Telecom sites run from a 48 V battery that must never lose its charger. We need a plug-in rectifier module that turns mains into battery power and shares a 2U shelf with others of its kind. A technician swaps one from the front aisle while the bus is live, with only a screwdriver. Nothing may drop loose. Cabinets are indoors, the air dusty. We expect 50,000 a year.

We assemble and test power electronics. Moulders, die casters, coil winders, machine shops, extruders, press shops, board makers and fastener stockists supply us.

The shelf is fixed. Sizes are in mm from the bay's floor and centre, left positive seen from the front:
- Bay 106 wide, 86 high. At ±49 the floor has slots 3.2 long, behind a front lip 2 wide.
- Floating sockets take shrouds 32 x 14 with blades 6 x 1.5. Mains: −30 (earth), −20, −10, height 69.4. Output: 5, 15 (pre-charge), 25, height 14.6. Seated shrouds end 244.5 behind the floor's front edge.
- A seven-way edge socket takes a 1.6 card at −25, height 6.8.
- Holes in the back wall, which is flush with the sockets' mouths, take 5 mm guide pins at ±41, height 15.

| Need | Target or limit |
|---|---|
| Output | 24 lead-acid cells, 43.2 to 56.4 V; 30 A up to the float voltage of 53.5 V |
| Mains | 100 to 260 V; full power from 210 V |
| Heat | 180 W at most; air leaves at most 20 K warmer; intake to 45 °C |
| Mass | 2.5 kg at most |
| Seating and freeing | 40 N by hand at most; contacts resist with up to 200 N over the last 6 mm |
| Latched | holds against 200 N outward (transport shock) |
| Front | at most 10 mm beyond the shelf's edge |
| Mating | earth before the mains poles; no contact if offered upside down |
| Safety | IP20; reinforced insulation, mains to output |
| Factory cost | 85 dollars, case 6 |

# The design

**What 30 A and a live swap ask for**

At float voltage the output is 30 × 53.5 = 1,605 W. I aim for 91% efficiency, which means 1,764 W in, 8 A at 220 V and about 160 W of heat. An input limit of 9.6 A gives full power down to about 185 V.

The mechanical loads come from the swap. The contacts resist with 200 N and the hand may give 40 N, so the front needs a lever of at least 5 to 1. Latched, the same 200 N tries to throw the module out.

**Two boards, face to face**

One board on the floor would have about 194 x 95 mm. The wound parts and two heat sinks alone cover some two thirds of that, before capacitors, filter, controls and insulation gaps, while the upper half of the case stays empty. I use two boards. The mains board hangs from the roof and the output board stands on the floor, which also puts each at the height of its own shelf socket.

The resonant choke and transformer sit on the output board, so its primary corner is at mains potential and needs 6 mm to the output tracks. The price of stacking is a tight middle: the transformer's taped core passes about 1.6 mm below the earthed clip on the mains heat sink.

**Two shells with a stepped seam**

Each board gets its own U-shaped shell and its own heat sink on a side wall, output on the left and mains on the right. The seam is at 45.5 mm on the left and 32 on the right, so each sink screws to a tall wall of its own shell. Each half is built in the open and then closed. In an extruded tube, the screws that hold the boards to floor and roof could not be reached.

The shells are 1 mm galvanised steel, which needs no paint and so serves the cost aim. At 1.5 mm they would add about 0.3 kg and use up the mass limit. The lower shell's joggled lips rise 9 mm inside the upper one and take five screws. The case is 103 x 84. A pressed bridge 1.2 high on each side makes it 105.4 across, leaving 0.3 a side in the bay.

**Moving nine litres a second**

Without a fan, even all four long sides of the case (0.079 m²) at 10 W/m²K would run 200 K above the air. For a 15 K rise the flow is 160 / (1.2 × 1,005 × 15) = 8.8 l/s. An 80 x 25 fan just fits the 82 mm inside height. It is rated 33 l/s free and 170 Pa.

Air enters through eight louvre slots, about 2,100 mm² in all, and through vents in the finger pockets. It passes both sinks and leaves by 140 vents of 5 mm square, about 3,470 mm². The fan is clamped between the bezel and a steel bracket whose ring guard keeps leads out of the blades.

**Cooling the semiconductors**

Both sinks are 6063 extrusions. Two thick ribs reach the case wall and take its screws, and a foot stands on the board.

The three output devices are screwed down through a thermal pad. The six mains devices must stay well insulated from the earthed sink, so their pad has no holes, and a spring comb presses each with about 35 N.

**Seating 200 N with one hand**

A fixed handle passes on the full 200 N. Two small corner levers need both hands and give no grip for drawing the module out. I use a frame handle that lies round the louvre, hinged low at each side. A tooth under each arm works in the shelf's floor slot.

The crossbar is 67 mm from the pivot and the tooth bears at most 9.2 from it, so the ratio is at least 7.3 and the hand gives 200 / 7.3 = 27 N before friction. After a 66° swing the teeth clear the floor by about 0.2 mm and rest on flats of the bezel. Two pockets behind the crossbar let the fingers in.

The handle is PA6-GF30. Each tooth takes 100 N. Where it leaves the heel it is 5.3 x 2.4, with 2.6 mm to the tip: 100 × 2.6 × 6 / (5.3 × 2.4²) = 51 MPa, about half of what the moist material bears. The notch at the root, warmth and an uneven share between the teeth come on top and are still to be worked out. The root has a 0.6 mm radius in front but is sharp behind, where freeing the module pulls on it, so it needs a radius there too.

A snap catch could be opened by accident, so two M2.5 screws hold the crossbar shut. Their waists slide through tapped lands in the handle, which keeps them captive.

**Contacts that meet in order**

Earth, pre-charge and one output pole use blades that reach 2 mm further than the other three. Pre-charge thus fills the output capacitors before the second pole closes. Each blade is 9 mm² of copper, 3.3 A/mm² at 30 A. The output board's own edge forms the signal card, so no signal connector is bought.

The guide pins reach 5 mm beyond the plug noses. Upside down they strike the shelf's back wall first.

**Making 50,000 a year**

- Shells, rear panel and bracket come from progressive dies: one thickness, inside bend radius 1, and threads in drawn collars instead of nuts.
- The bezel is PC-ABS with walls of 1.5 to 2 mm. Its louvres open along the pull; slides form the pockets and pivot holes. The handle's arms are cored from behind.
- The sinks are sawn from bar, drilled and tapped, so all features but holes run along one section.
- The clip is blanked from spring strip, the blades from copper strip. Pads and liners are die cut.
- The handle's screws are cold headed; waist and neck, thinner than the threads, are then turned or rolled in.
- Fan, wound parts, semiconductors, standoffs, inserts, guide pins and the other screws are bought.

**Building it**

1. Standoffs go into both shells, then the insulating liners.
2. Devices go on the sinks; sinks and plugs are screwed to the boards before soldering, so no joint is strained.
3. The output board slides in lengthways under the lips. The mains board goes into the upturned upper shell.
4. The upper half is lowered on and screwed, then the rear panel.
5. Bezel, lamps, fan, bracket and handle form one front unit. Its leads have loops, so they are plugged in before it closes, as are those between the boards. Four side screws hold it.

**Check against the brief**

| Need | Verdict |
|---|---|
| Output, mains range | Designed for 43 to 58 V and 90 to 290 V; to be tested |
| Heat 180 W | Estimate 160 W; devices, wound parts and fan account for 135 W; to be tested |
| Air rise 20 K, intake 45 °C | 15 K needs 8.8 l/s; flow and part temperatures to be tested |
| Mass 2.5 kg | Estimate 2.2 kg; to be weighed |
| Hand force 40 N | 27 N without friction; to be tested |
| Latched hold 200 N | Not shown yet: tooth at 51 MPa before notch, warmth and uneven share; bezel and its inserts to be tested |
| Front 10 mm | Met, 7 mm |
| Bay | Case met, 105.4 x 84; the open teeth's 0.2 mm above the floor, half of it taken by pivot play, needs a tolerance sum and is to be tested |
| Mating order, upside down | Met: 2 mm lead for earth, 5 mm for the pins |
| IP20 | Met; the widest openings, the plug bays, are about 8.5 x 10.3 |
| Insulation | 6 mm planned; tracks still to be laid out and tested |
| Cost | Not costed; unpainted stamped steel, collars for nuts and the board-edge connector serve it |

Weak spots:
- The open handle hangs 5.5 mm below the floor, ahead of the shelf, so that space must stay free. This is open: the buyer must be asked whether it does.
- No spring returns the handle.
- The case has no seals or filter, so the boards need lacquer against dust, which isn't in the model yet. How much flow a dusty module loses must be measured.
- Power falls below about 185 V.

design.py (build123d, millimetres) builds the pieces and their assembly, and ends with product, the parts list, where each made piece names the folder of its shop programs. Its other words: bodies: what moves as one, the first standing still; joins: how the copies of a body hold; joints: a tree, each at 0 in the pose drawn; after: joints that move first; holds_by: the pair that keeps a setting, or hand, or load; stops: copies that meet at the end of a range; couples: gears, screws, belts and cables; cables: drawn only; order: each copy with the way it comes from, and how far; show: about six seconds of the product at work; stands: false if it is held, hung or bolted down; mounted: what a wall, door or bench holds; part_of: the larger machine; yearly: how many are made in a year; spec: the ratings, loads, sizes and flows of such a product; turn: leaves its place by turning; tools: tool points with their payload. Part 1 of 2:

FILE: design.py
"""48 V 30 A hot-swap telecom rectifier module."""
import math
from functools import cache

from build123d import *

# x runs from the front edge of the steel case to the rear, y to the left, z up from the case's floor.

# Case
LENGTH, WIDTH, HEIGHT = 210, 103, 84
SHEET, BEND_R = 1, 1
WALL_Y = WIDTH / 2
LEFT, RIGHT = 1, -1
SEAM = {LEFT: 45.5, RIGHT: 32}  # lower edges of the upper shell
SEAM_GAP = 0.3
LIP_X, RELIEF = (12.4, 199), 1.2
LIP_HIGH, JOGGLE_ANGLE = 9, 30
JOGGLE_RUN = SHEET / math.tan(math.radians(JOGGLE_ANGLE))
JOGGLE_TANGENT = (BEND_R + SHEET / 2) * math.tan(math.radians(JOGGLE_ANGLE / 2))
JOGGLE_HIGH = JOGGLE_RUN + 2 * JOGGLE_TANGENT
NOTCH_DEEP = 3.2
CORNER_R = 0.5
BUMP_X, BUMP_Z = 20.5, {LEFT: 20, RIGHT: 10.5}
BUMP_LONG, BUMP_WIDE, BUMP_HIGH = 12, 2.5, 1.2

# Side screws: side, x, z
FRONT_SCREW_X, REAR_SCREW_X = 6.5, 204.5
FRONT_SCREWS = [(RIGHT, FRONT_SCREW_X, 11), (RIGHT, FRONT_SCREW_X, 60), (LEFT, FRONT_SCREW_X, 7), (LEFT, FRONT_SCREW_X, 77)]
REAR_SCREWS = [(RIGHT, REAR_SCREW_X, 56), (LEFT, REAR_SCREW_X, 25)]
LIP_SCREWS = [(side, x, SEAM[side] + LIP_HIGH / 2) for side, row in ((RIGHT, (30.5, 111.5, 191)), (LEFT, (17.5, 147))) for x in row]
INPUT_SINK_SCREWS = [(RIGHT, 30.5, 45.5), (RIGHT, 86, 45.5), (RIGHT, 58, 72)]
OUTPUT_SINK_SCREWS = [(LEFT, x, z) for x in (105.5, 138) for z in (18, 38)]
SIDE_SCREWS = FRONT_SCREWS + REAR_SCREWS + LIP_SCREWS + INPUT_SINK_SCREWS + OUTPUT_SINK_SCREWS
M3, M3_CLEAR, M3_PITCH = 3, 3.2, 0.5
HEAD_D, SUNK_HOLE = 5.6, 4.2
SUNK_DEEP = (HEAD_D - SUNK_HOLE) / 2
COLLAR_HIGH = 1.1

# Fan bracket and rear panel: channels that fit between the walls
PANEL_WIDE, PLATE_WIDE, PANEL_HIGH, FLANGE_HIGH = WIDTH - 2 * SHEET, 95.6, 81.8, 79.6
BRACKET_X, BRACKET_DEEP, REAR_DEEP = 12, 10.5, 9.5
LEAD_NOTCH_Y, LEAD_NOTCH_WIDE, LEAD_NOTCH_HIGH = -43, 6, 19
GUARD_RINGS, GUARD_SPOKE = ((17, 26.5), (28, 37.5)), 3  # slots behind the fan; the webs keep the leads out of its blades
VENT, VENT_WEB, VENT_ROWS, VENT_COLUMNS = 5, 1, 13, 16
# Two pins enter the shelf 5 ahead of the plugs; turned over, they meet its back wall and keep the contacts apart
GUIDE_Y, GUIDE_Z, GUIDE_D, GUIDE_LONG, GUIDE_POINT, GUIDE_HOLE = 41, 15, 5, 15, 3, 5.5

# Fan 80 x 25
FAN_SIDE, FAN_DEEP, FAN_PITCH, FAN_HOLE, FAN_BORE, FAN_HUB, FAN_BLADES = 80, 25, 71.5, 4.3, 76.4, 35, 7
FAN_X = BRACKET_X - SHEET - FAN_DEEP  # inlet face
FAN_POSTS = [(y * FAN_PITCH / 2, HEIGHT / 2 + z * FAN_PITCH / 2) for y in (-1, 1) for z in (-1, 1)]

# Bezel
DRAFT = 0.6
SLOPE = math.tan(math.radians(DRAFT))
WALL, ROOF = 2, 1.5
SHOULDER_X, FACE_X, FRONT_X = -12.5, -26, -32.5
NOSE_Y = 45.8
BOW_Z = (15, 69)  # ends of the bowed face
BROW_X, BROW_Z, BROW_R = -20, 78, 8
SLOT_PITCH, SLOT_HIGH, SLOT_Y, SHORT_SLOT_Y, SLAT_DEEP = 6.5, 3.5, 42.5, -23.5, 4.4
SLOTS_Z = [HEIGHT / 2 + k * SLOT_PITCH for k in range(-4, 4)]
LAMP_Y, LAMP_D, LAMPS_Z = -41, 4.2, SLOTS_Z[3:6]
POCKET_Y, POCKET_X, POCKET_BACK_Z, POCKET_FLOOR_Z, POCKET_LIP_Z = (2.75, 32), -19, 79, 71.5, 76.5
POCKET_WALL, POCKET_VENTS, POCKET_RIB = 1.8, 5, 1.3
POST_D, INSERT_LONG, FAN_INSERT_LONG = 8, 4, 5.7
LAMP_FLOOR_X, LAMP_BOARD_X = -29.8, -24.8
SPIGOT, SPIGOT_LONG, SPIGOT_PLAY = (4, 2), 1.3, 0.1
LAMP_BOSSES = [(-30, z) for z in LAMPS_Z[::2]]

# Handle
ARM_Y = 46.2  # inner faces of the arms
PIVOT_X, PIVOT_Z, HEEL_R = -19.5, 7, 6.7
# The teeth work in two slots, 3.2 long, behind a lip 2 wide at the front edge of the shelf's floor
TOOTH_LEAN, TOOTH_ROOT, TOOTH_LONG, TOOTH_THICK, TOOTH_R, TOOTH_DEEP = 18, 5.4, 9.2, 2.4, 0.6, 2
GULLET = (-28, 2.4)  # from here to the tooth the arm is relieved for that lip, and the tooth's flanks are parallel
SWING = 66
TOP_BAR_Z, TOP_BAR_X = (69.5, 78), -29
LOW_BAR_Z, LOW_BAR_X = (5, 14.8), -28.3
PIVOT_HEAD_D, PIVOT_HEAD_HIGH, PIVOT_D, PIVOT_SEAT_Y = 6.4, 2, 5, 48.6
LOCK_Y, LOCK_Z, LOCK_SEAT_X = 48.4, 73.5, -29.5
LOCK_D, LOCK_PITCH, LOCK_HEAD_D, LOCK_HEAD_HIGH, LOCK_LAND = 2.5, 0.45, 4, 1.8, 3.5
LOCK_LONG = SHOULDER_X + INSERT_LONG - LOCK_SEAT_X
LOCK_THREAD, LOCK_WAIST, LOCK_TURNS = 4.5, 1.8, 10  # the waist clears the crests of the tapped land
PIVOT_INSERT_Y, PIVOT_SHOULDER, PIVOT_NECK, PIVOT_NECK_D = NOSE_Y - 0.1, 3.2, 1, 3.1
M4, M4_PITCH, PIVOT_INSERT_LONG, PIVOT_POST = 4, 0.7, 6, 10
EDGE_R, HEAD_R, DRIVER_SLOT = 0.8, 0.4, 0.8

# Boards, in their own frame: x as the case, the heat sink toward +y, z = 0 on the standoffs
BOARD_X, BOARD_Y, BOARD_THICK = (13, 207), 47.5, 1.6
STANDOFF_HIGH, STANDOFF_D, STANDOFF_THREAD, CLINCH_BITE, FILM = 6, 4.2, 3.2, 0.12, 0.5
STANDOFFS = [(x, y) for x in (16.5, 202) for y in (-43.5, 43.5)] + [(97, -13.5), (157, 43.5)]
LEAD_END = -1.5  # all leads are trimmed to this
SINK_Y, SINK_WEB, SINK_RIB, SINK_FIN, SINK_FOOT = 24, 5, 5.5, 1.3, 7
SINK_TAPPED, SINK_DRILLED = 8.2, 9.2
DEVICE_THICK, LEAD_Y, PAD_Z, PAD_OVER = 5, 21, (2, 29.7), 2.5
TO247 = (15.9, 20.9, 14.7)  # wide, high, and foot to screw hole
LINER_Y = 48.2
TOOTHED, SPRUNG = (6, 0.4), (7, 1.3)  # captive washers: diameter, pressed height
# The mains-side devices are clipped to a whole pad, with 4 of creepage to the earthed sink
LEDGE_Y, LEDGE_Z, LEDGE_THICK = 16.5, 32.75, 5
CLIP_THICK, CLIP_R, CLIP_FINGER, CLIP_ROOT_Z, CLIP_BEND_Z, CLIP_ANGLE, CLIP_TIP = 0.6, 2.4, 10, 29.5, 28, 8, 3
# inboard: z, thickness and tip of what stands on the devices' side of the web
INPUT_SINK = dict(x=(22, 132), screws=[(x, HEIGHT - STANDOFF_HIGH - z) for _, x, z in INPUT_SINK_SCREWS], fins=(12.5, 17, 21.5, 26),
                  inboard=[(LEDGE_Z, LEDGE_THICK, LEDGE_Y)], feet=[(36, 41), (92, 41)], devices=(32, 50, 68, 86, 104, 122), z=20, fixing=(LEDGE_Y, LEDGE_Z))
OUTPUT_SINK = dict(x=(82, 152), screws=[(x, z - STANDOFF_HIGH) for _, x, z in OUTPUT_SINK_SCREWS], fins=(19, 25),
                   inboard=[(z, SINK_FIN, 12) for z in (31, 34.6, 38.2)], feet=[(90, 36), (146, 36)], devices=(94, 117, 140), z=22, fixing=(SINK_Y, 22))
WEB_LOW = 3.25
*RECTIFIERS_X, BLOCKING_X = OUTPUT_SINK["devices"]
HIGH_SWITCH_X, LOW_SWITCH_X, BOOST_DIODE_X, BOOST_SWITCH_X, *BRIDGE_X = INPUT_SINK["devices"]
SWITCHES_X = (HIGH_SWITCH_X, LOW_SWITCH_X, BOOST_SWITCH_X)
LINE_CHOKES, BOOST_CHOKE = [(187, -20), (149, -8)], (115.5, -27.5)
TRANSFORMER, SERIES_CHOKE, OUTPUT_CHOKE = (68, -16), (52, 26), (157, -1)
INPUT_HEADERS = {"power": (20, 4), "feedback": (48, -11.5)}
OUTPUT_HEADERS = {"power": (20, -4), "feedback": (20, -21.5), "fan": (27, -42.5), "lamps": (40, -42.5)}
POWER_PITCH, POWER_TOP, HEADER_TOP = 7.62, 16.9, 8.7

# Leads of the large parts: x, y, hole
TO247_LEADS = [(x, 0, 1.6) for x in (-5.45, 0, 5.45)]
LINE_CHOKE_LEADS = [(x, y, 1.6) for x in (-10, 10) for y in (8, -8)]
BOOST_CHOKE_LEADS = [(x, 11.5, 1.8) for x in (-6.5, 6.5)]
SERIES_CHOKE_LEADS = [(x, -7, 1.8) for x in (-6, 6)]
OUTPUT_CHOKE_LEADS = [(x, 0, 3) for x in (-7, 7)]
TRANSFORMER_LEADS = [(-18, 6, 1.8), (-18, -6, 1.8), (18, 14, 3), (18, 0, 3), (18, -14, 3)]

PLUG_X, PLUG_WIDE, PLUG_HIGH, PLUG_WALL, PLUG_BACK = (204, 219), 32, 14, 1.5, 3
INPUT_PLUG_Y, OUTPUT_PLUG_Y = 20, 15  # half a pitch apart, so that neither fits the other's socket
PLUG_SCREW_X, PLUG_SCREW_Y, PLUG_FOOT = 200, 17, 5.6
TAPPING_PILOT, TAPPING_CLEAR = 1.8, 2.5
BLADE_PITCH, BLADE_THICK, BLADE_WIDE, BLADE_X = 10, 1.5, 6, 199
BLADES_Y = [k * BLADE_PITCH for k in (-1, 0, 1)]
BLADE_Z = BOARD_THICK + PLUG_HIGH / 2
LONG_TIP_X, SHORT_TIP_X = 218, 216
BLADE_SLOT, BLADE_GRIP, BARB = (7.6, 2), 0.06, 0.15
TONGUE_X, TONGUE_Y, TONGUE_WIDE, TONGUE_LEAD = 216.5, -25, 19, 1.5  # the output board's edge fingers carry the signals

# Lamp board, in its own frame: parts toward the front
LAMP_BOARD_Y, LAMP_BOARD_HIGH, LAMP_LEAD_Y, LAMP_LEAD_HOLE = (-43.2, -15), 21, -35.5, 3

CASE = Pos(0, 0, TOOTH_DEEP)  # the handle's teeth reach below the floor
ROOF_SIDE = Location((0, 0, HEIGHT), (180, 0, 0))
LOWER = CASE * Pos(0, 0, STANDOFF_HIGH)
UPPER = CASE * ROOF_SIDE * Pos(0, 0, STANDOFF_HIGH)
ON_END = (Align.CENTER, Align.CENTER, Align.MIN)


def across(x):
    """Sketch plane at x, with y to the right and z up."""
    return Plane.YZ.offset(x)


def on_wall(side, x, z, y=WALL_Y):
    """Plane on a side wall, its normal outward."""
    return Plane((x, side * y, z), x_dir=(1, 0, 0), z_dir=(0, side, 0))


def facing(x, y, z, way):
    return Plane((x, y, z), x_dir=(0, 1, 0), z_dir=(way, 0, 0)).location


# Sheet steel

def strip(corners, x0, x1, thick=SHEET, radius=BEND_R):
    """Bent sheet along x, from the corners of its middle line."""
    with BuildPart() as sheet:
        with BuildSketch(across(x0)):
            with BuildLine() as middle:
                FilletPolyline(*corners, radius=radius + thick / 2)
            trace(middle.wire(), line_width=thick)
        extrude(amount=x1 - x0)
    return sheet.part


def channel(wide, right, left, x0, x1):
    y = (wide - SHEET) / 2
    return strip([(-y, right), (-y, SHEET / 2), (y, SHEET / 2), (y, left)], x0, x1)


def round_corners(sheet):
    fillet([edge for edge in sheet.edges().filter_by(GeomType.LINE) if abs(edge.length - SHEET) < 0.01], CORNER_R)


def sink_heads(planes):
    with Locations(*planes):
        CounterSinkHole(SUNK_HOLE / 2, HEAD_D / 2, SHEET + 0.1, 90)


def tapped_collars(planes):
    with Locations(*planes):
        Cylinder((M3 + SHEET) / 2, SHEET + COLLAR_HIGH, align=ON_END, rotation=(180, 0, 0))
        Hole(M3 / 2, SHEET + COLLAR_HIGH)


def standoff_holes():
    with Locations(*STANDOFFS):
        Cylinder(STANDOFF_D / 2, SHEET, align=ON_END, mode=Mode.SUBTRACT)


def bump(lift):
    """Section of a bridge, raised from the wall's face."""
    half = BUMP_LONG / 2
    return [(-half, lift), (BUMP_HIGH - half, lift + BUMP_HIGH), (half - BUMP_HIGH, lift + BUMP_HIGH), (half, lift)]


def make_lower_shell():
    y = WALL_Y - SHEET / 2
    lips = {side: [(side * y, z - JOGGLE_TANGENT - JOGGLE_RUN), (side * (y - SHEET), z - JOGGLE_TANGENT), (side * (y - SHEET), z + LIP_HIGH)] for side, z in SEAM.items()}
    with BuildPart() as shell:
        add(channel(WIDTH, SEAM[RIGHT] - SEAM_GAP, SEAM[LEFT] - SEAM_GAP, 0, LENGTH))
        with Locations(*[on_wall(side, sum(LIP_X) / 2, z) for side, z in SEAM.items()]):
            Box(LIP_X[1] - LIP_X[0] + 2 * RELIEF, 2 * NOTCH_DEEP, 4 * SHEET, mode=Mode.SUBTRACT)
        add(strip([*lips[RIGHT][::-1], (-y, SHEET / 2), (y, SHEET / 2), *lips[LEFT]], *LIP_X))
        round_corners(shell)
        for side, z in BUMP_Z.items():
            with BuildSketch(Plane((BUMP_X, side * WALL_Y, z), x_dir=(1, 0, 0), z_dir=(0, 0, side))) as bridge:
                Polygon(*bump(0)[::-1], *bump(-SHEET), align=None)
            with Locations(on_wall(side, BUMP_X, z)):
                Box(BUMP_LONG, BUMP_WIDE, 2 * SHEET, mode=Mode.SUBTRACT)
            extrude(bridge.sketch, amount=BUMP_WIDE / 2, both=True)
        tapped_collars([on_wall(*screw, WALL_Y - SHEET) for screw in LIP_SCREWS])
        sink_heads([on_wall(side, x, z) for side, x, z in SIDE_SCREWS if z < SEAM[side]])
        standoff_holes()
    return shell.part


def make_upper_shell():
    """Drawn roof down, as it is bent."""
    with BuildPart() as shell:
        add(channel(WIDTH, HEIGHT - SEAM[LEFT], HEIGHT - SEAM[RIGHT], 0, LENGTH))
        round_corners(shell)
        sink_heads([on_wall(-side, x, HEIGHT - z) for side, x, z in SIDE_SCREWS if z > SEAM[side]])
        standoff_holes()
    return shell.part


def panel(deep, screws, face_x):
    """An upright channel, drawn lying: x along the case's height, z from its rear face forward."""
    with BuildPart() as part:
        add(channel(PANEL_WIDE, deep, deep, -FLANGE_HIGH / 2, FLANGE_HIGH / 2))
        Box(PANEL_HIGH, PLATE_WIDE, SHEET, align=ON_END)
        round_corners(part)
        tapped_collars([on_wall(side, z - HEIGHT / 2, face_x - x, PANEL_WIDE / 2) for side, x, z in screws])
    return part.part


def guard_slots():
    with BuildSketch() as slots:
        for inner, outer in GUARD_RINGS[::-1]:
            Circle(outer)
            Circle(inner, mode=Mode.SUBTRACT)
        for turn in (45, 135):
            Rectangle(FAN_SIDE, GUARD_SPOKE, turn, mode=Mode.SUBTRACT)
        fillet(slots.vertices(), 1)
    return slots.sketch


def make_fan_bracket():
    with BuildPart() as bracket:
        add(panel(BRACKET_DEEP, FRONT_SCREWS, BRACKET_X))
        with BuildSketch():
            add(guard_slots())
            with Locations((-HEIGHT / 2, LEAD_NOTCH_Y)):
                RectangleRounded(2 * LEAD_NOTCH_HIGH, LEAD_NOTCH_WIDE, 2)
        extrude(amount=SHEET, mode=Mode.SUBTRACT)
        sink_heads([Location((z - HEIGHT / 2, y, 0), (180, 0, 0)) for y, z in FAN_POSTS])
    return bracket.part


# Windows of the rear panel: middle, high, wide
PLUG_LEVEL = STANDOFF_HIGH + BLADE_Z - HEIGHT / 2
WINDOWS = [(PLUG_LEVEL, OUTPUT_PLUG_Y, PLUG_HIGH + 0.8, PLUG_WIDE + 0.8), (-PLUG_LEVEL, -INPUT_PLUG_Y, PLUG_HIGH + 0.8, PLUG_WIDE + 0.8),
           (STANDOFF_HIGH + BOARD_THICK / 2 - HEIGHT / 2, TONGUE_Y, 2 * BOARD_THICK, TONGUE_WIDE + 1)]
GUIDES = [(GUIDE_Z - HEIGHT / 2, side * GUIDE_Y) for side in SEAM]
KEPT_CLEAR = WINDOWS + [(x, y, GUIDE_HOLE + 2, GUIDE_HOLE + 2) for x, y in GUIDES]
VENT_GRID = [(place.position.X, place.position.Y) for place in GridLocations(VENT + VENT_WEB, VENT + VENT_WEB, VENT_ROWS, VENT_COLUMNS).local_locations]
VENTS = [(x, y) for x, y in VENT_GRID if all(max(abs(x - u) - high / 2, abs(y - v) - wide / 2) > VENT / 2 + VENT_WEB for u, v, high, wide in KEPT_CLEAR)]


def make_rear_panel():
    with BuildPart() as rear:
        add(panel(REAR_DEEP, REAR_SCREWS, LENGTH))
        with BuildSketch():
            with Locations(*VENTS):
                RectangleRounded(VENT, VENT, CORNER_R)
            with Locations(*GUIDES):
                Circle(GUIDE_HOLE / 2)
            for x, y, high, wide in WINDOWS:
                with Locations((x, y)):
                    RectangleRounded(high, wide, 1)
        extrude(amount=SHEET, mode=Mode.SUBTRACT)
    return rear.part


# Bezel

def bow(inset=0):
    """Three points of the bowed face."""
    return [(FACE_X + inset, BOW_Z[0]), (FRONT_X + inset, HEIGHT / 2), (FACE_X + inset, BOW_Z[1])]


def tooth(along, back, swing=0):
    """A point of the handle's tooth, measured from the pivot along it and toward its rear flank."""
    lean = math.radians(TOOTH_LEAN - swing)
    return PIVOT_X - along * math.sin(lean) + back * math.cos(lean), PIVOT_Z - along * math.cos(lean) - back * math.sin(lean)


def rear_flank(r, swing=0):
    """Where the tooth's rear flank lies at the radius r."""
    return tooth(math.sqrt(r ** 2 - (TOOTH_THICK / 2) ** 2), TOOTH_THICK / 2, swing)


def rebates(wall):
    """Room for the handle's arms. The shoulders curl round the heels, and end in the flats that stop the open handle's teeth."""
    shoulder, nose_y, r = SHOULDER_X + wall, NOSE_Y - wall, SHOULDER_X - PIVOT_X
    stop = [rear_flank(r, SWING), rear_flank(TOOTH_LONG, SWING)]
    with BuildPart() as room:
        with BuildSketch():
            Polygon((shoulder + 1, nose_y + SLOPE), (shoulder + 1, WIDTH), (shoulder - 30, WIDTH), (shoulder - 30, nose_y - 30 * SLOPE), align=None)
            mirror(about=Plane.XZ)
        extrude(amount=HEIGHT)
        with BuildSketch(Plane.XZ):
            with BuildLine():
                Polyline((shoulder, PIVOT_Z), (shoulder, HEIGHT), (0, HEIGHT), (0, 0), *([(shoulder, 0), (shoulder, PIVOT_Z)] if wall else [(stop[1][0], 0), *stop[::-1]]))
                if not wall:
                    RadiusArc((shoulder, PIVOT_Z), stop[0], r)
            make_face()
        extrude(amount=WIDTH, both=True, mode=Mode.SUBTRACT)
    return room.part


@cache
def bezel_body(wall=0, roof=0):
    """The outside of the bezel or, with its walls taken off, the room in it."""
    chin = PIVOT_X - FACE_X - wall
    brow = [(FACE_X + wall, BROW_Z - wall / 4), (BROW_X + wall / 4, HEIGHT - wall * 0.75)]
    with BuildPart() as body:
        with BuildSketch(across(0)):
            with Locations((0, HEIGHT / 2)):
                RectangleRounded(WIDTH - 2 * wall, HEIGHT - 2 * roof, BEND_R + SHEET - wall / 2)
        extrude(amount=FRONT_X - 1, taper=DRAFT)
        with BuildSketch(Plane.XZ):
            with BuildLine():
                Polyline(brow[1], (0, HEIGHT + 1), (0, -1), (PIVOT_X, PIVOT_Z - chin))
                RadiusArc((PIVOT_X, PIVOT_Z - chin), (PIVOT_X - chin, PIVOT_Z), chin)
                Line((PIVOT_X - chin, PIVOT_Z), bow(wall)[0])
                ThreePointArc(bow(wall))
                Line(bow(wall)[2], brow[0])
                RadiusArc(*brow, BROW_R - wall)
            make_face()
        extrude(amount=WIDTH, both=True, mode=Mode.INTERSECT)
        add(rebates(wall), mode=Mode.SUBTRACT)
    return body.part


@cache
def louvres():
    """Slots and lamp holes, narrowing inward."""
    with BuildPart() as tool:
        with BuildSketch(across(FRONT_X - 0.5)):
            for z in SLOTS_Z:
                end = SHORT_SLOT_Y if z in LAMPS_Z else -SLOT_Y
                with Locations(((SLOT_Y + end) / 2, z)):
                    SlotOverall(SLOT_Y - end, SLOT_HIGH + 0.1)
        extrude(amount=FACE_X + SLAT_DEEP + 0.5 - FRONT_X, taper=DRAFT)
        with Locations(*[facing(FRONT_X - 0.5, LAMP_Y, z, 1) for z in LAMPS_Z]):
            Cylinder(LAMP_D / 2, LAMP_FLOOR_X - FRONT_X + 0.5, align=ON_END)
    return tool.part


@cache
def pockets():
    """The two finger pockets behind the crossbar."""
    lip, top = FACE_X + POCKET_WALL, HEIGHT + 1
    lean = (top - POCKET_FLOOR_Z) * SLOPE
    with BuildPart() as tool:
        with BuildSketch(Plane.XZ):
            with BuildLine():
                Polyline((POCKET_X, POCKET_BACK_Z), (POCKET_X + lean, top), (FACE_X - 1 - lean, top), (FACE_X - 1, POCKET_LIP_Z), (lip - 0.1, POCKET_LIP_Z), (lip, POCKET_FLOOR_Z))
                RadiusArc((lip, POCKET_FLOOR_Z), (POCKET_X, POCKET_BACK_Z), -BROW_R - 1)
            make_face()
        extrude(amount=WIDTH, both=True)
        with BuildSketch(across(0)):
            Polygon((POCKET_Y[0], POCKET_FLOOR_Z), (POCKET_Y[1], POCKET_FLOOR_Z), (POCKET_Y[1] + lean, top), (POCKET_Y[0] - lean, top), align=None)
            mirror(about=Plane.YZ)
        extrude(amount=FRONT_X, mode=Mode.INTERSECT)
    return tool.part

@cache
def pivot_holes():
    with BuildPart() as tool:
        with Locations(*[on_wall(side, PIVOT_X, PIVOT_Z, PIVOT_INSERT_Y) for side in SEAM]):
            CounterBoreHole(M4 / 2 + 0.1, (M4 + 1) / 2, PIVOT_INSERT_LONG, PIVOT_INSERT_LONG + 1, mode=Mode.ADD)
    return tool.part


@cache
def lock_holes():
    with BuildPart() as tool:
        with Locations(*[facing(SHOULDER_X, side * LOCK_Y, LOCK_Z, 1) for side in SEAM]):
            Cylinder((LOCK_D + 1) / 2, INSERT_LONG + 1, align=ON_END)
    return tool.part


@cache
def make_bezel():
    floor, back = POCKET_FLOOR_Z - POCKET_WALL, POCKET_X + POCKET_WALL
    pitch = (POCKET_Y[1] - POCKET_Y[0] + POCKET_RIB) / POCKET_VENTS - 0.1
    half = (pitch - POCKET_RIB) / 2
    with BuildPart() as housing:  # of the pockets
        with BuildSketch(across(back)):
            with Locations((0, HEIGHT)):
                Rectangle(2 * (POCKET_Y[1] + POCKET_WALL), 2 * (HEIGHT - floor))
        extrude(amount=FACE_X - back, taper=-DRAFT)
        fillet(housing.edges().filter_by(Axis.Y).group_by(Axis.X)[-1].sort_by(Axis.Z)[0], BROW_R - 1)
    with BuildPart() as inside:  # all that stands in the room
        with BuildSketch(Plane.XZ):  # slats
            with BuildLine():
                ThreePointArc(bow(SLAT_DEEP))
                Polyline(bow(SLAT_DEEP)[2], (FRONT_X - 1, BOW_Z[1] + 0.2), (FRONT_X - 1, BOW_Z[0] - 2.4), (FACE_X + SLAT_DEEP, BOW_Z[0] - 2.2), bow(SLAT_DEEP)[0])
            make_face()
        extrude(amount=WALL_Y, both=True)
        with BuildSketch(across(LAMP_FLOOR_X)):  # recess behind the lamps
            with Locations((-WALL_Y, HEIGHT / 2)):
                RectangleRounded(2 * (WALL_Y + SHORT_SLOT_Y - WALL), 4 * SLOT_PITCH - SLOT_HIGH - 2.6, 1)
        extrude(amount=SLAT_DEEP, taper=-DRAFT, mode=Mode.SUBTRACT)
        add(housing.part)
        with BuildSketch(across(back + 0.1)):  # gabled vents, with curved ribs between
            with Locations(*[(side * sum(POCKET_Y) / 2, 0) for side in SEAM]), GridLocations(pitch, 0, POCKET_VENTS, 1):
                Polygon((-half, floor - 0.5), (half, floor - 0.5), (half, POCKET_BACK_Z - 1), (0, POCKET_BACK_Z + 0.5), (-half, POCKET_BACK_Z - 1), align=None)
            with Locations((0, POCKET_BACK_Z - 4)):  # the divider is cored
                Rectangle(2 * (POCKET_Y[0] - ROOF), 12)
        extrude(amount=FACE_X - POCKET_X + 0.1, taper=DRAFT, mode=Mode.SUBTRACT)
        for x, posts, wide, turn in ((FAN_X, [(y, z + math.copysign(4, z - HEIGHT / 2)) for y, z in FAN_POSTS], POST_D, 90),
                                     (SHOULDER_X + INSERT_LONG + 0.5, [(side * (LOCK_Y + 4), LOCK_Z) for side in SEAM], POST_D - 2, 0)):
            with BuildSketch(across(x)):  # posts for fan and locks, joined to the nearest wall
                with Locations(*posts):
                    SlotCenterToCenter(8, wide, turn)
            extrude(amount=(FACE_X if turn else SHOULDER_X) - x, taper=-DRAFT)
        with BuildSketch(across(PIVOT_X + PIVOT_POST / 2)):  # corner blocks for the pivots
            with Locations(*[(side * NOSE_Y, 0) for side in SEAM]):
                RectangleRounded(2 * (PIVOT_INSERT_LONG + WALL), 2 * PIVOT_Z + PIVOT_POST, 1)
        extrude(amount=FACE_X - PIVOT_X - PIVOT_POST / 2, taper=-DRAFT)
        with BuildSketch(across(LAMP_BOARD_X)):
            with Locations(*LAMP_BOSSES):
                Circle(2.3)
        extrude(amount=LAMP_FLOOR_X - LAMP_BOARD_X, taper=-DRAFT)
    with BuildPart() as bezel:
        add(bezel_body())
        add(bezel_body(WALL, ROOF) - inside.part, mode=Mode.SUBTRACT)
        add([louvres(), pockets(), pivot_holes(), lock_holes()], mode=Mode.SUBTRACT)
        with BuildSketch(across(FAN_X)):
            with Locations(*FAN_POSTS):
                Circle((M3 + 1) / 2 + 0.01)
        extrude(amount=-2 * INSERT_LONG, taper=DRAFT, mode=Mode.SUBTRACT)
        with Locations(*[facing(LAMP_BOARD_X, y, z, -1) for y, z in LAMP_BOSSES]):
            Cylinder(TAPPING_PILOT / 2, 5.5, align=ON_END, mode=Mode.SUBTRACT)
        with BuildSketch(across(0)) as spigots:  # corner ribs that enter the case's mouth
            with Locations((0, HEIGHT / 2)), GridLocations(WIDTH - 2 * (SHEET + SPIGOT_PLAY) - SPIGOT[0], HEIGHT - 2 * (SHEET + SPIGOT_PLAY) - SPIGOT[1], 2, 2):
                RectangleRounded(*SPIGOT, BEND_R - SPIGOT_PLAY)
        extrude(spigots.sketch, SPIGOT_LONG, taper=DRAFT)
        extrude(spigots.sketch, SHOULDER_X + WALL - 0.5, taper=-DRAFT)
    return bezel.part


def make_light_guide():
    """Three rods on a bar; two legs stand on the lamp board."""
    with BuildPart() as guide:
        with BuildSketch(across(LAMP_FLOOR_X)):
            with Locations((LAMP_Y, HEIGHT / 2)):
                RectangleRounded(LAMP_D + 0.8, 3 * SLOT_PITCH, 1)
        extrude(amount=WALL)
        with Locations(*[facing(LAMP_FLOOR_X, LAMP_Y, z, -1) for z in LAMPS_Z]):
            Cylinder(LAMP_D / 2 - 0.1, LAMP_FLOOR_X - FRONT_X, align=ON_END)
        add(bezel_body(), mode=Mode.INTERSECT)
        with Locations(*[facing(LAMP_BOARD_X, LAMP_Y, z + SLOT_PITCH / 2, -1) for z in LAMPS_Z[:2]]):
            Box(LAMP_D, 1.4, LAMP_BOARD_X - LAMP_FLOOR_X - WALL, align=ON_END)
    return guide.part


# Handle

HANDLE_BACK = [tooth(TOOTH_LONG, TOOTH_THICK / 2), rear_flank(HEEL_R), (PIVOT_X + HEEL_R, PIVOT_Z), (SHOULDER_X, BOW_Z[1]), (SHOULDER_X, HEIGHT)]


@cache
def lock_bores():
    """Counterbores of the lock screws, and the tapped land that keeps them captive."""
    with BuildPart() as tool:
        with Locations(*[facing(FRONT_X, side * LOCK_Y, LOCK_Z, -1) for side in SEAM]):
            CounterBoreHole(LOCK_D / 2, LOCK_HEAD_D / 2 + 0.2, LOCK_SEAT_X - FRONT_X, LOCK_SEAT_X - FRONT_X + LOCK_LAND, mode=Mode.ADD)
    return tool.part


@cache
def pivot_bores():
    with BuildPart() as tool:
        with Locations(*[on_wall(side, PIVOT_X, PIVOT_Z) for side in SEAM]):
            CounterBoreHole(PIVOT_D / 2 + 0.1, PIVOT_HEAD_D / 2 + 0.3, WALL_Y - PIVOT_SEAT_Y, WALL_Y - NOSE_Y, mode=Mode.ADD)
    return tool.part


@cache
def handle_body():
    """The handle's side outline, right across."""
    long = SHOULDER_X - FRONT_X + 1
    with BuildPart() as body:
        with BuildSketch(Plane.XZ) as side:
            with BuildLine():
                Polyline(*HANDLE_BACK[2:], (BROW_X, HEIGHT - 0.1), (FRONT_X, TOP_BAR_Z[1]), (FRONT_X, TOP_BAR_Z[0]), bow()[2])
                ThreePointArc(bow())
                Polyline(bow()[0], (FRONT_X, LOW_BAR_Z[1]), (FRONT_X, LOW_BAR_Z[0]), GULLET, *[tooth(r, -TOOTH_THICK / 2) for r in (TOOTH_ROOT, TOOTH_LONG)], *HANDLE_BACK[:2])
                RadiusArc(*HANDLE_BACK[1:3], -HEEL_R)
            make_face()
            fillet([v for v in side.vertices() if v.X < BROW_X + 0.1 and v.Y > GULLET[1] + 0.1], 1.5 * EDGE_R)
            fillet([v for v in side.vertices() if v.Y < 0 or 1 < v.Y < GULLET[1] - 0.1], TOOTH_R)
        extrude(amount=WALL_Y, both=True)
        with BuildSketch(Plane.XY.offset(-TOOTH_DEEP)):  # draft of the sides
            with Locations((SHOULDER_X - long / 2, 0)):
                Trapezoid(WIDTH, long, 90 - DRAFT, rotation=90)
        extrude(amount=HEIGHT + TOOTH_DEEP, mode=Mode.INTERSECT)
        rims = [e for face in body.faces().sort_by(Axis.Y)[::len(body.faces()) - 1] for e in face.edges()]
        fillet([e for e in rims if e.center().Z > GULLET[1] + 0.1 and (e.center().X < BROW_X or e.center().Z > TOP_BAR_Z[1])], EDGE_R)
    return body.part


@cache
def make_handle():
    long = SHOULDER_X - FRONT_X
    with BuildPart() as window:  # between the arms, behind and between the bars
        with BuildSketch(Plane.XY.offset(-2 * TOOTH_DEEP)):
            with Locations((SHOULDER_X - long / 2, 0)):
                Trapezoid(2 * ARM_Y, long, 90 - DRAFT, rotation=90)
        extrude(amount=HEIGHT + 4 * TOOTH_DEEP)
        with Locations((TOP_BAR_X, 0, BOW_Z[1] + long / 2), (LOW_BAR_X, 0, BOW_Z[0] - long / 2)):
            Box(long, WIDTH, long, align=(Align.MAX, Align.CENTER, Align.CENTER), mode=Mode.SUBTRACT)
    with BuildPart() as handle:
        add(handle_body())
        add([window.part, lock_bores(), pivot_bores()], mode=Mode.SUBTRACT)
        with BuildSketch(across(SHOULDER_X)):  # the arms are cored from behind
            with Locations(*[(side * (ARM_Y + WALL_Y) / 2, HEIGHT / 2) for side in SEAM]):
                SlotOverall(BOW_Z[1] - BOW_Z[0] + WALL, WALL, 90)
        extrude(amount=FACE_X - SHOULDER_X + WALL, taper=DRAFT, mode=Mode.SUBTRACT)
        with BuildSketch(across(SHOULDER_X)):  # room for the lock screws' threads
            with Locations(*[(side * LOCK_Y, LOCK_Z) for side in SEAM]):
                Circle(LOCK_D / 2 + 0.25)
        extrude(amount=LOCK_SEAT_X + LOCK_LAND - SHOULDER_X, taper=DRAFT, mode=Mode.SUBTRACT)
    return handle.part


def slotted_screw(head_d, head_high, shank):
    """Headed screw; shank is its outline below the head."""
    with BuildPart() as screw:
        with BuildSketch(Plane.XZ) as section:
            Polygon((0, head_high), (0, shank[-1][1]), *shank[::-1], (head_d / 2, 0), (head_d / 2, head_high), align=None)
            fillet(section.vertices().group_by(Axis.X)[-1].sort_by(Axis.Y)[-1], HEAD_R)
        revolve(axis=Axis.Z)
        with Locations((0, 0, head_high)):
            Box(head_d, DRIVER_SLOT, head_high, mode=Mode.SUBTRACT)
    return screw.part


def make_pivot_screw():
    neck, start = PIVOT_NECK_D / 2, -PIVOT_SHOULDER - PIVOT_NECK
    return slotted_screw(PIVOT_HEAD_D, PIVOT_HEAD_HIGH, [(PIVOT_D / 2, 0), (PIVOT_D / 2, -PIVOT_SHOULDER), (neck, -PIVOT_SHOULDER), (neck, start),
                                                         (M4 / 2, start), (M4 / 2, -PIVOT_SHOULDER - PIVOT_INSERT_LONG)])


def make_lock_screw():
    waist, start = LOCK_WAIST / 2, LOCK_THREAD - LOCK_LONG
    return slotted_screw(LOCK_HEAD_D, LOCK_HEAD_HIGH, [(waist, 0), (waist, start), (LOCK_D / 2, start), (LOCK_D / 2, -LOCK_LONG)])


# Boards and what stands on them

def at(place, leads):
    return [(place[0] + x, place[1] + y, d) for x, y, d in leads]


def plug_screws(y):
    return [(PLUG_SCREW_X, y + side * PLUG_SCREW_Y) for side in SEAM]


def bare_board(leads, sink, plug_y, tongue=False):
    screws = [(x, y, M3_CLEAR) for x, y in STANDOFFS + sink["feet"]] + [(x, y, TAPPING_CLEAR) for x, y in plug_screws(plug_y)]
    with BuildPart() as board:
        with BuildSketch() as outline:
            with Locations((sum(BOARD_X) / 2, 0)):
                Rectangle(BOARD_X[1] - BOARD_X[0], 2 * BOARD_Y)
            if tongue:
                with Locations((BOARD_X[1], TONGUE_Y)):
                    Rectangle(2 * (TONGUE_X - BOARD_X[1]), TONGUE_WIDE)
                chamfer(outline.vertices().group_by(Axis.X)[-1], TONGUE_LEAD)
            fillet(outline.vertices().filter_by_position(Axis.X, *BOARD_X), 1)
            for x, y, d in leads + screws:
                with Locations((x, y)):
                    Circle(d / 2, mode=Mode.SUBTRACT)
            with Locations(*[(BLADE_X, plug_y + y) for y in BLADES_Y]):
                SlotOverall(*BLADE_SLOT, mode=Mode.SUBTRACT)
        extrude(amount=BOARD_THICK)
    return board.part


def make_input_board():
    return bare_board([lead for x in (*SWITCHES_X, *BRIDGE_X) for lead in at((x, LEAD_Y), TO247_LEADS)] + at((BOOST_DIODE_X, LEAD_Y), TO247_LEADS[::2])
                      + at(BOOST_CHOKE, BOOST_CHOKE_LEADS) + [lead for place in LINE_CHOKES for lead in at(place, LINE_CHOKE_LEADS)], INPUT_SINK, INPUT_PLUG_Y)


def make_output_board():
    return bare_board([lead for x in OUTPUT_SINK["devices"] for lead in at((x, LEAD_Y), TO247_LEADS)] + at(TRANSFORMER, TRANSFORMER_LEADS)
                      + at(SERIES_CHOKE, SERIES_CHOKE_LEADS) + at(OUTPUT_CHOKE, OUTPUT_CHOKE_LEADS), OUTPUT_SINK, OUTPUT_PLUG_Y, tongue=True)


def make_lamp_board():
    with BuildPart() as board:
        with BuildSketch():
            with Locations((sum(LAMP_BOARD_Y) / 2, 0)):
                RectangleRounded(LAMP_BOARD_Y[1] - LAMP_BOARD_Y[0], LAMP_BOARD_HIGH, 1)
            with Locations(*[(y, z - HEIGHT / 2) for y, z in LAMP_BOSSES]):
                Circle(TAPPING_CLEAR / 2, mode=Mode.SUBTRACT)
            with Locations((LAMP_LEAD_Y, 0)):  # the lead passes here, at the fan's rim, and runs on in front of the board
                Circle(LAMP_LEAD_HOLE / 2, mode=Mode.SUBTRACT)
        extrude(amount=BOARD_THICK)
    return board.part


def sink_section(sink):
    """A web for the devices, with fins, two screw ribs that reach to the side wall, and a foot that stands on the board."""
    ribs = sorted({z for _, z in sink["screws"]})
    blades = [(z, SINK_FIN, WALL_Y - SHEET - 0.5) for z in sink["fins"]] + [(z, SINK_RIB, WALL_Y - SHEET) for z in ribs] + sink["inboard"]
    with BuildSketch() as section:
        with Locations((SINK_Y, WEB_LOW)):
            Rectangle(SINK_WEB, max(z + thick / 2 for z, thick, _ in blades) - WEB_LOW, align=Align.MIN)
        for z, thick, tip in blades:
            with Locations(((SINK_Y + tip) / 2, z)):
                Rectangle(abs(tip - SINK_Y), thick)
        with Locations((sink["feet"][0][1], BOARD_THICK)):
            Rectangle(SINK_FOOT, ribs[0] - BOARD_THICK, align=(Align.CENTER, Align.MIN))
        fillet(section.vertices(), 0.5)
    return section.sketch


def sink_holes(sink):
    """Mouths of the tapped holes: for the side wall, for the board, and for the devices or their clip."""
    y, z = sink["fixing"]
    return ([on_wall(LEFT, x, z, WALL_Y - SHEET) for x, z in sink["screws"]], [Plane((x, y, BOARD_THICK), z_dir=(0, 0, -1)) for x, y in sink["feet"]],
            [on_wall(RIGHT, x, z, -y) for x in sink["devices"]])


def heat_sink(sink):
    wall, feet, devices = sink_holes(sink)
    with BuildPart() as part:
        extrude(across(sink["x"][0]) * sink_section(sink), amount=sink["x"][1] - sink["x"][0])
        with Locations(*wall):
            CounterSinkHole(M3 / 2, SUNK_HOLE / 2, SINK_TAPPED, 90)  # room for the screw's head
        with Locations(*wall, *feet, *devices):
            Hole(M3 / 2, SINK_TAPPED)
            Hole((M3 - M3_PITCH) / 2, SINK_DRILLED)
    return part.part


def make_input_sink():
    return heat_sink(INPUT_SINK)


def make_output_sink():
    return heat_sink(OUTPUT_SINK)


def thermal_pad(sink, holes):
    x0, x1 = sink["x"]
    with BuildPart() as pad:
        with BuildSketch():
            with Locations(((x0 + x1) / 2, sum(PAD_Z) / 2)):
                RectangleRounded(x1 - x0 + 2 * PAD_OVER, PAD_Z[1] - PAD_Z[0], 1)
            for x in holes:
                with Locations((x, sink["z"])):
                    Circle(M3_CLEAR / 2, mode=Mode.SUBTRACT)
        extrude(amount=FILM)
    return pad.part


def make_input_pad():
    return thermal_pad(INPUT_SINK, [])


def make_output_pad():
    return thermal_pad(OUTPUT_SINK, OUTPUT_SINK["devices"])


CLIP_TOP_Z = LEDGE_Z + M3
CLIP_DROP = SINK_Y - FILM - DEVICE_THICK - LEDGE_Y + (CLIP_R + CLIP_THICK / 2) * (1 / math.cos(math.radians(CLIP_ANGLE)) - 1)
CLIP_KNEE_Z = CLIP_BEND_Z - CLIP_DROP / math.tan(math.radians(CLIP_ANGLE))


def comb(tip):
    """Outline of the clip: a spine, and a finger and a screw hole for each device."""
    row = INPUT_SINK["devices"]
    with BuildSketch() as outline:
        with Locations(((row[0] + row[-1]) / 2, CLIP_TOP_Z)):
            Rectangle(row[-1] - row[0] + CLIP_FINGER, CLIP_TOP_Z - CLIP_ROOT_Z, align=(Align.CENTER, Align.MAX))
        with Locations(*[(x, CLIP_TOP_Z) for x in row]):
            Rectangle(CLIP_FINGER, CLIP_TOP_Z - tip, align=(Align.CENTER, Align.MAX))
        fillet(outline.vertices(), 1)
        with Locations(*[(x, LEDGE_Z) for x in row]):
            Circle(M3_CLEAR / 2, mode=Mode.SUBTRACT)
    return outline.sketch


def make_device_clip():
    """Each finger presses its device on the pad with about 35 N; z = 0 lies on the sink's ledge."""
    middle, knee = CLIP_THICK / 2, CLIP_THICK / 2 - CLIP_DROP
    line = [(CLIP_TOP_Z + 1, middle), (CLIP_BEND_Z, middle), (CLIP_KNEE_Z, knee), (CLIP_KNEE_Z - 2 * CLIP_TIP, knee + 2 * CLIP_TIP * math.tan(math.radians(CLIP_ANGLE)))]
    with BuildPart() as clip:
        add(strip(line, *INPUT_SINK["x"], CLIP_THICK, CLIP_R))
        extrude(comb(CLIP_KNEE_Z - CLIP_TIP), 2 * CLIP_DROP, both=True, mode=Mode.INTERSECT)
    return clip.part


def make_liner():
    with BuildPart() as liner:
        with BuildSketch() as sheet:
            with Locations((sum(BOARD_X) / 2, 0)):
                Rectangle(BOARD_X[1] - BOARD_X[0], 2 * LINER_Y)
            with Locations(*STANDOFFS):
                Rectangle(11, 11, mode=Mode.SUBTRACT)
            fillet(sheet.vertices(), 1)
        extrude(amount=FILM)
    return liner.part


def make_plug_housing():
    """Three shrouded bays; the chamfered nose leads it into the shelf's socket, and two feet are screwed to the board."""
    back = PLUG_X[0] + PLUG_BACK
    with BuildPart() as housing:
        with BuildSketch(across(PLUG_X[0])):
            with Locations((0, BLADE_Z)):
                RectangleRounded(PLUG_WIDE, PLUG_HIGH, 1.5)
        extrude(amount=PLUG_X[1] - PLUG_X[0], taper=DRAFT)
        chamfer(housing.faces().sort_by(Axis.X)[-1].edges(), 0.8)
        for long in (PLUG_BACK, PLUG_SCREW_X - PLUG_FOOT / 2 - PLUG_X[0]):
            with BuildSketch(across(PLUG_X[0])):
                with Locations(*[(y, BOARD_THICK + PLUG_FOOT / 2) for _, y in plug_screws(0)]):
                    RectangleRounded(PLUG_FOOT, PLUG_FOOT, 0.5)
            extrude(amount=long, taper=DRAFT)
        with Locations(*plug_screws(0)):
            Cylinder(TAPPING_PILOT / 2, PLUG_HIGH, align=ON_END, mode=Mode.SUBTRACT)
        with BuildSketch(across(back)):
            with Locations(*[(y, BLADE_Z) for y in BLADES_Y]):
                RectangleRounded(BLADE_PITCH - PLUG_WALL - 0.3, PLUG_HIGH - 2 * PLUG_WALL - 1, 0.8)
        extrude(amount=PLUG_X[1] - back, taper=-DRAFT, mode=Mode.SUBTRACT)
        with Locations(*[(PLUG_X[0], y, BLADE_Z) for y in BLADES_Y]):
            Box(2 * PLUG_BACK, BLADE_THICK - BLADE_GRIP, BLADE_WIDE - BLADE_GRIP, mode=Mode.SUBTRACT)
    return housing.part

def blade(tip):
    """Solder tail, shoulder, two barbs that bite into the housing, and tongue with its lead-in."""
    half, stop = BLADE_WIDE / 2, PLUG_X[0]
    x0, x1, z0, z1 = BLADE_X - half, BLADE_X + half, BLADE_Z - half, BLADE_Z + half
    edge = [(stop, z0), (stop + 1.5, z0), (stop + 1.5, z0 - BARB), (stop + 2.7, z0), (tip - 1.5, z0), (tip, z0 + 1)]
    with BuildPart() as contact:
        with BuildSketch() as outline:
            Polygon((x0, LEAD_END), (x1, LEAD_END), (x1, BOARD_THICK), (stop, BOARD_THICK), *edge, *[(x, 2 * BLADE_Z - z) for x, z in edge[::-1]], (stop, z1 + 2), (x0, z1 + 2), align=None)
            fillet([v for v in outline.vertices() if v.X > stop + PLUG_BACK or not 0 < v.Y < z1 + 1], BLADE_THICK / 2)
        extrude(amount=BLADE_THICK)
    return contact.part


def make_long_blade():
    return blade(LONG_TIP_X)


def make_short_blade():
    return blade(SHORT_TIP_X)


# Bought parts

def wires(leads, top, y=0):
    for x, v, hole in leads:
        with Locations((x, y + v, LEAD_END)):
            Cylinder(hole / 2 - 0.15, top - LEAD_END, align=ON_END)


def device(leads, z):
    """Power semiconductor in TO-247, with its screw hole at z."""
    wide, high, below = TO247
    with BuildPart() as part:
        with Locations((0, SINK_Y - FILM, z - below)):
            Box(wide, DEVICE_THICK, high, align=(Align.CENTER, Align.MAX, Align.MIN))
        with Locations(on_wall(LEFT, 0, z, SINK_Y)):
            Hole(1.7, 2 * DEVICE_THICK)
        wires(leads, z - below, LEAD_Y)
    return part.part


def make_switch():
    return device(TO247_LEADS, INPUT_SINK["z"])


def make_boost_diode():
    return device(TO247_LEADS[::2], INPUT_SINK["z"])


def make_bridge_leg():
    return device(TO247_LEADS, INPUT_SINK["z"])


def make_output_diode():
    return device(TO247_LEADS, OUTPUT_SINK["z"])


def make_blocking_transistor():
    return device(TO247_LEADS, OUTPUT_SINK["z"])


def toroid(outer, inner, high, leads):
    """A wound ring lying on its base."""
    with BuildPart() as choke:
        with BuildSketch(Plane.XZ):
            with Locations(((outer + inner) / 4, BOARD_THICK + 1 + high / 2)):
                RectangleRounded((outer - inner) / 2, high, (outer - inner) / 5)
        revolve(axis=Axis.Z)
        with Locations((0, 0, BOARD_THICK)):
            Cylinder(outer / 2, 1.5, align=ON_END)
        wires(leads, BOARD_THICK)
    return choke.part


def make_boost_choke():
    return toroid(38, 10, 26, BOOST_CHOKE_LEADS)


def make_series_choke():
    return toroid(24, 7, 16, SERIES_CHOKE_LEADS)


def make_output_choke():
    return toroid(24, 7, 18, OUTPUT_CHOKE_LEADS)


def make_line_choke():
    """Two windings on a ring that stands on its base."""
    with BuildPart() as choke:
        with Locations((0, 0, BOARD_THICK)):
            Box(28, 22, 3, align=ON_END)
        with Locations(Location((0, 0, BOARD_THICK + 16), (90, 0, 0))):
            Torus(9, 5.5)
        wires(LINE_CHOKE_LEADS, BOARD_THICK)
    return choke.part


def make_transformer():
    """PQ50 core round an upright coil, on a pin base; its legs are plain slabs"""
    with BuildPart() as transformer:
        with Locations((0, 0, BOARD_THICK)):
            Box(43, 40, 2, align=ON_END)
        with Locations((0, 0, BOARD_THICK + 17)):
            Box(32, 50, 32)
            Box(32, 44, 22, mode=Mode.SUBTRACT)
            Cylinder(20.5, 22)
        wires(TRANSFORMER_LEADS, BOARD_THICK)
    return transformer.part


def make_fan_frame():
    """Fan 80: its outlet face, with the struts, is z = 0."""
    with BuildPart() as frame:
        with BuildSketch():
            RectangleRounded(FAN_SIDE, FAN_SIDE, 3.5)
            Circle(FAN_BORE / 2, mode=Mode.SUBTRACT)
            with GridLocations(FAN_PITCH, FAN_PITCH, 2, 2):
                Circle(FAN_HOLE / 2, mode=Mode.SUBTRACT)
        extrude(amount=FAN_DEEP)
        with BuildSketch():
            Circle(FAN_HUB / 2)
            for turn in (45, 135):
                Rectangle(FAN_SIDE, 3, turn)
        extrude(amount=3)
    return frame.part


def make_fan_rotor():
    low, high = 3.4, FAN_DEEP - 0.5
    with BuildPart() as vane:
        for r, lean in ((FAN_HUB / 2 - 4, 55), (FAN_BORE / 2, 35)):
            with BuildSketch(Plane((r, 0, (low + high) / 2), (0, math.cos(math.radians(lean)), math.sin(math.radians(lean))), (1, 0, 0))):
                Rectangle(17 / math.sin(math.radians(lean)), 1.2)
        loft()
        Cylinder(FAN_BORE / 2 - 1, high, align=ON_END, mode=Mode.INTERSECT)
    with BuildPart() as rotor:
        with Locations((0, 0, low)):
            Cylinder(FAN_HUB / 2, high - low, align=ON_END)
        with PolarLocations(0, FAN_BLADES):
            add(vane.part)
    return rotor.part


def cross_screw(head, d, long):
    """Screw with a cross recess; head is its outline from the shank to the top."""
    top = head[-1][1]
    with BuildPart() as screw:
        with BuildSketch(Plane.XZ):
            Polygon((0, -long), (d / 2, -long), (d / 2, head[0][1]), *head, (0, top), align=None)
        revolve(axis=Axis.Z)
        with BuildSketch(Plane.XZ) as wing:
            Polygon((-d / 2, top), (-d / 8, top - d / 2), (d / 8, top - d / 2), (d / 2, top), align=None)
        for turn in (0, 90):
            extrude(wing.sketch.rotate(Axis.Z, turn), amount=d / 9, both=True, mode=Mode.SUBTRACT)
    return screw.part


def sunk_screw(long):
    return cross_screw([(SUNK_HOLE / 2 - 0.2, -SUNK_DEEP - 0.2), (HEAD_D / 2, 0)], M3, long)


def pan_screw(d, head_d, high, long, washer=None):
    """washer: diameter and pressed height of its captive washers; z = 0 is the face that bears."""
    wide, thick = washer or (head_d, 0)
    collar = [(wide / 2, 0), (wide / 2, thick)] if washer else []
    return cross_screw([*collar, (head_d / 2, thick), (head_d / 2, thick + high * 0.45), (head_d * 0.3, thick + high)], d, long - thick)


def bush(outer, bore, long, deep):
    """Insert or standoff: its mouth is at z = 0, the body below; without knurls and undercut"""
    with BuildPart() as part:
        Cylinder(outer / 2, long, align=(Align.CENTER, Align.CENTER, Align.MAX))
        Hole(bore / 2, deep)
    return part.part


def make_guide_pin():
    """Its flush head fills the panel's hole from z = 0; without knurls and undercut"""
    with BuildPart() as pin:
        Cylinder(GUIDE_D / 2, GUIDE_LONG, align=ON_END)
        chamfer(pin.edges().sort_by(Axis.Z)[-1], GUIDE_POINT, GUIDE_D / 2 - 0.5, reference=pin.faces().filter_by(GeomType.CYLINDER)[0])
        Cylinder((GUIDE_HOLE + CLINCH_BITE) / 2, SHEET, align=ON_END)
    return pin.part


if __name__ == "__main__":
    case_screw, fan_screw = sunk_screw(6), sunk_screw(SHEET + FAN_DEEP + INSERT_LONG)
    board_screw, sink_screw, device_screw = (pan_screw(M3, HEAD_D, 2.4, long, washer) for long, washer in ((5, TOOTHED), (8, TOOTHED), (12, SPRUNG)))
    tapping_screw = pan_screw(2.2, 4.2, 1.8, 6.5)
    fan_insert, pivot_insert, lock_insert = (bush(d + 1, d, long, long) for d, long in ((M3, FAN_INSERT_LONG), (M4, PIVOT_INSERT_LONG), (LOCK_D, INSERT_LONG)))
    standoff, guide_pin = bush(STANDOFF_D + CLINCH_BITE, M3, STANDOFF_HIGH, STANDOFF_THREAD + 2 * M3_PITCH), make_guide_pin()
    liner, housing, long_blade, short_blade = make_liner(), make_plug_housing(), make_long_blade(), make_short_blade()
    switch, bridge_leg, output_diode, line_choke = make_switch(), make_bridge_leg(), make_output_diode(), make_line_choke()
    pivot_screw, lock_screw = make_pivot_screw(), make_lock_screw()
    fan_place = CASE * facing(FAN_X + FAN_DEEP, 0, HEIGHT / 2, -1)
    upright = lambda y: Location((0, y, 0), (90, 0, 0))
    from_below = lambda x, y: Location((x, y, 0), (180, 0, 0))
    output_plug, input_plug = LOWER * Pos(0, OUTPUT_PLUG_Y), UPPER * Pos(0, INPUT_PLUG_Y)

    assembly = Compound(children=[
        CASE * make_lower_shell(),  # Lower shell-1
        CASE * ROOF_SIDE * make_upper_shell(),  # Upper shell-1
        CASE * Location((LENGTH, 0, HEIGHT / 2), (0, -90, 0)) * make_rear_panel(),  # Rear panel-1
        *[CASE * facing(LENGTH - SHEET, side * GUIDE_Y, GUIDE_Z, 1) * guide_pin for side in SEAM],  # Guide pin
        CASE * Location((BRACKET_X, 0, HEIGHT / 2), (0, -90, 0)) * make_fan_bracket(),  # Fan bracket-1
        *[CASE * on_wall(*screw).location * case_screw for screw in SIDE_SCREWS],  # Case screw
        CASE * make_bezel(),  # Bezel-1
        CASE * make_handle(),  # Handle-1
        *[CASE * on_wall(side, PIVOT_X, PIVOT_Z, PIVOT_INSERT_Y + PIVOT_SHOULDER).location * pivot_screw for side in SEAM],  # Pivot screw
        *[CASE * facing(LOCK_SEAT_X, side * LOCK_Y, LOCK_Z, -1) * lock_screw for side in SEAM],  # Lock screw
        *[CASE * facing(FAN_X, y, z, 1) * fan_insert for y, z in FAN_POSTS],  # Insert
        *[CASE * on_wall(side, PIVOT_X, PIVOT_Z, PIVOT_INSERT_Y).location * pivot_insert for side in SEAM],  # Pivot insert
        *[CASE * facing(SHOULDER_X, side * LOCK_Y, LOCK_Z, -1) * lock_insert for side in SEAM],  # Lock insert
        CASE * make_light_guide(),  # Light guide-1
        CASE * facing(LAMP_BOARD_X + BOARD_THICK, 0, HEIGHT / 2, -1) * make_lamp_board(),  # Lamp board-1
        *[CASE * facing(LAMP_BOARD_X + BOARD_THICK, y, z, 1) * tapping_screw for y, z in LAMP_BOSSES],  # Lamp screw
        fan_place * make_fan_frame(),  # Fan frame-1
        fan_place * make_fan_rotor(),  # Fan rotor-1
        *[CASE * facing(BRACKET_X, y, z, 1) * fan_screw for y, z in FAN_POSTS],  # Fan screw
        *[half * Pos(x, y) * standoff for half in (LOWER, UPPER) for x, y in STANDOFFS],  # Standoff
        *[half * Pos(0, 0, SHEET - STANDOFF_HIGH) * liner for half in (LOWER, UPPER)],  # Liner
        *[half * Pos(x, y, BOARD_THICK) * board_screw for half in (LOWER, UPPER) for x, y in STANDOFFS],  # Board screw
        *[half * from_below(x, y) * sink_screw for half, sink in ((LOWER, OUTPUT_SINK), (UPPER, INPUT_SINK)) for x, y in sink["feet"]],  # Sink screw
        *[LOWER * mouth.offset(FILM + DEVICE_THICK).location * device_screw for mouth in sink_holes(OUTPUT_SINK)[2]],  # Device screw
        *[UPPER * mouth.offset(CLIP_THICK).location * sink_screw for mouth in sink_holes(INPUT_SINK)[2]],  # Clip screw
        *[plug * housing for plug in (output_plug, input_plug)],  # Plug housing
        *[plug * from_below(x, y) * tapping_screw for plug in (output_plug, input_plug) for x, y in plug_screws(0)],  # Plug screw
        *[plug * upright(BLADES_Y[k] + BLADE_THICK / 2) * long_blade for plug, k in ((output_plug, 0), (output_plug, 1), (input_plug, 2))],  # Long blade
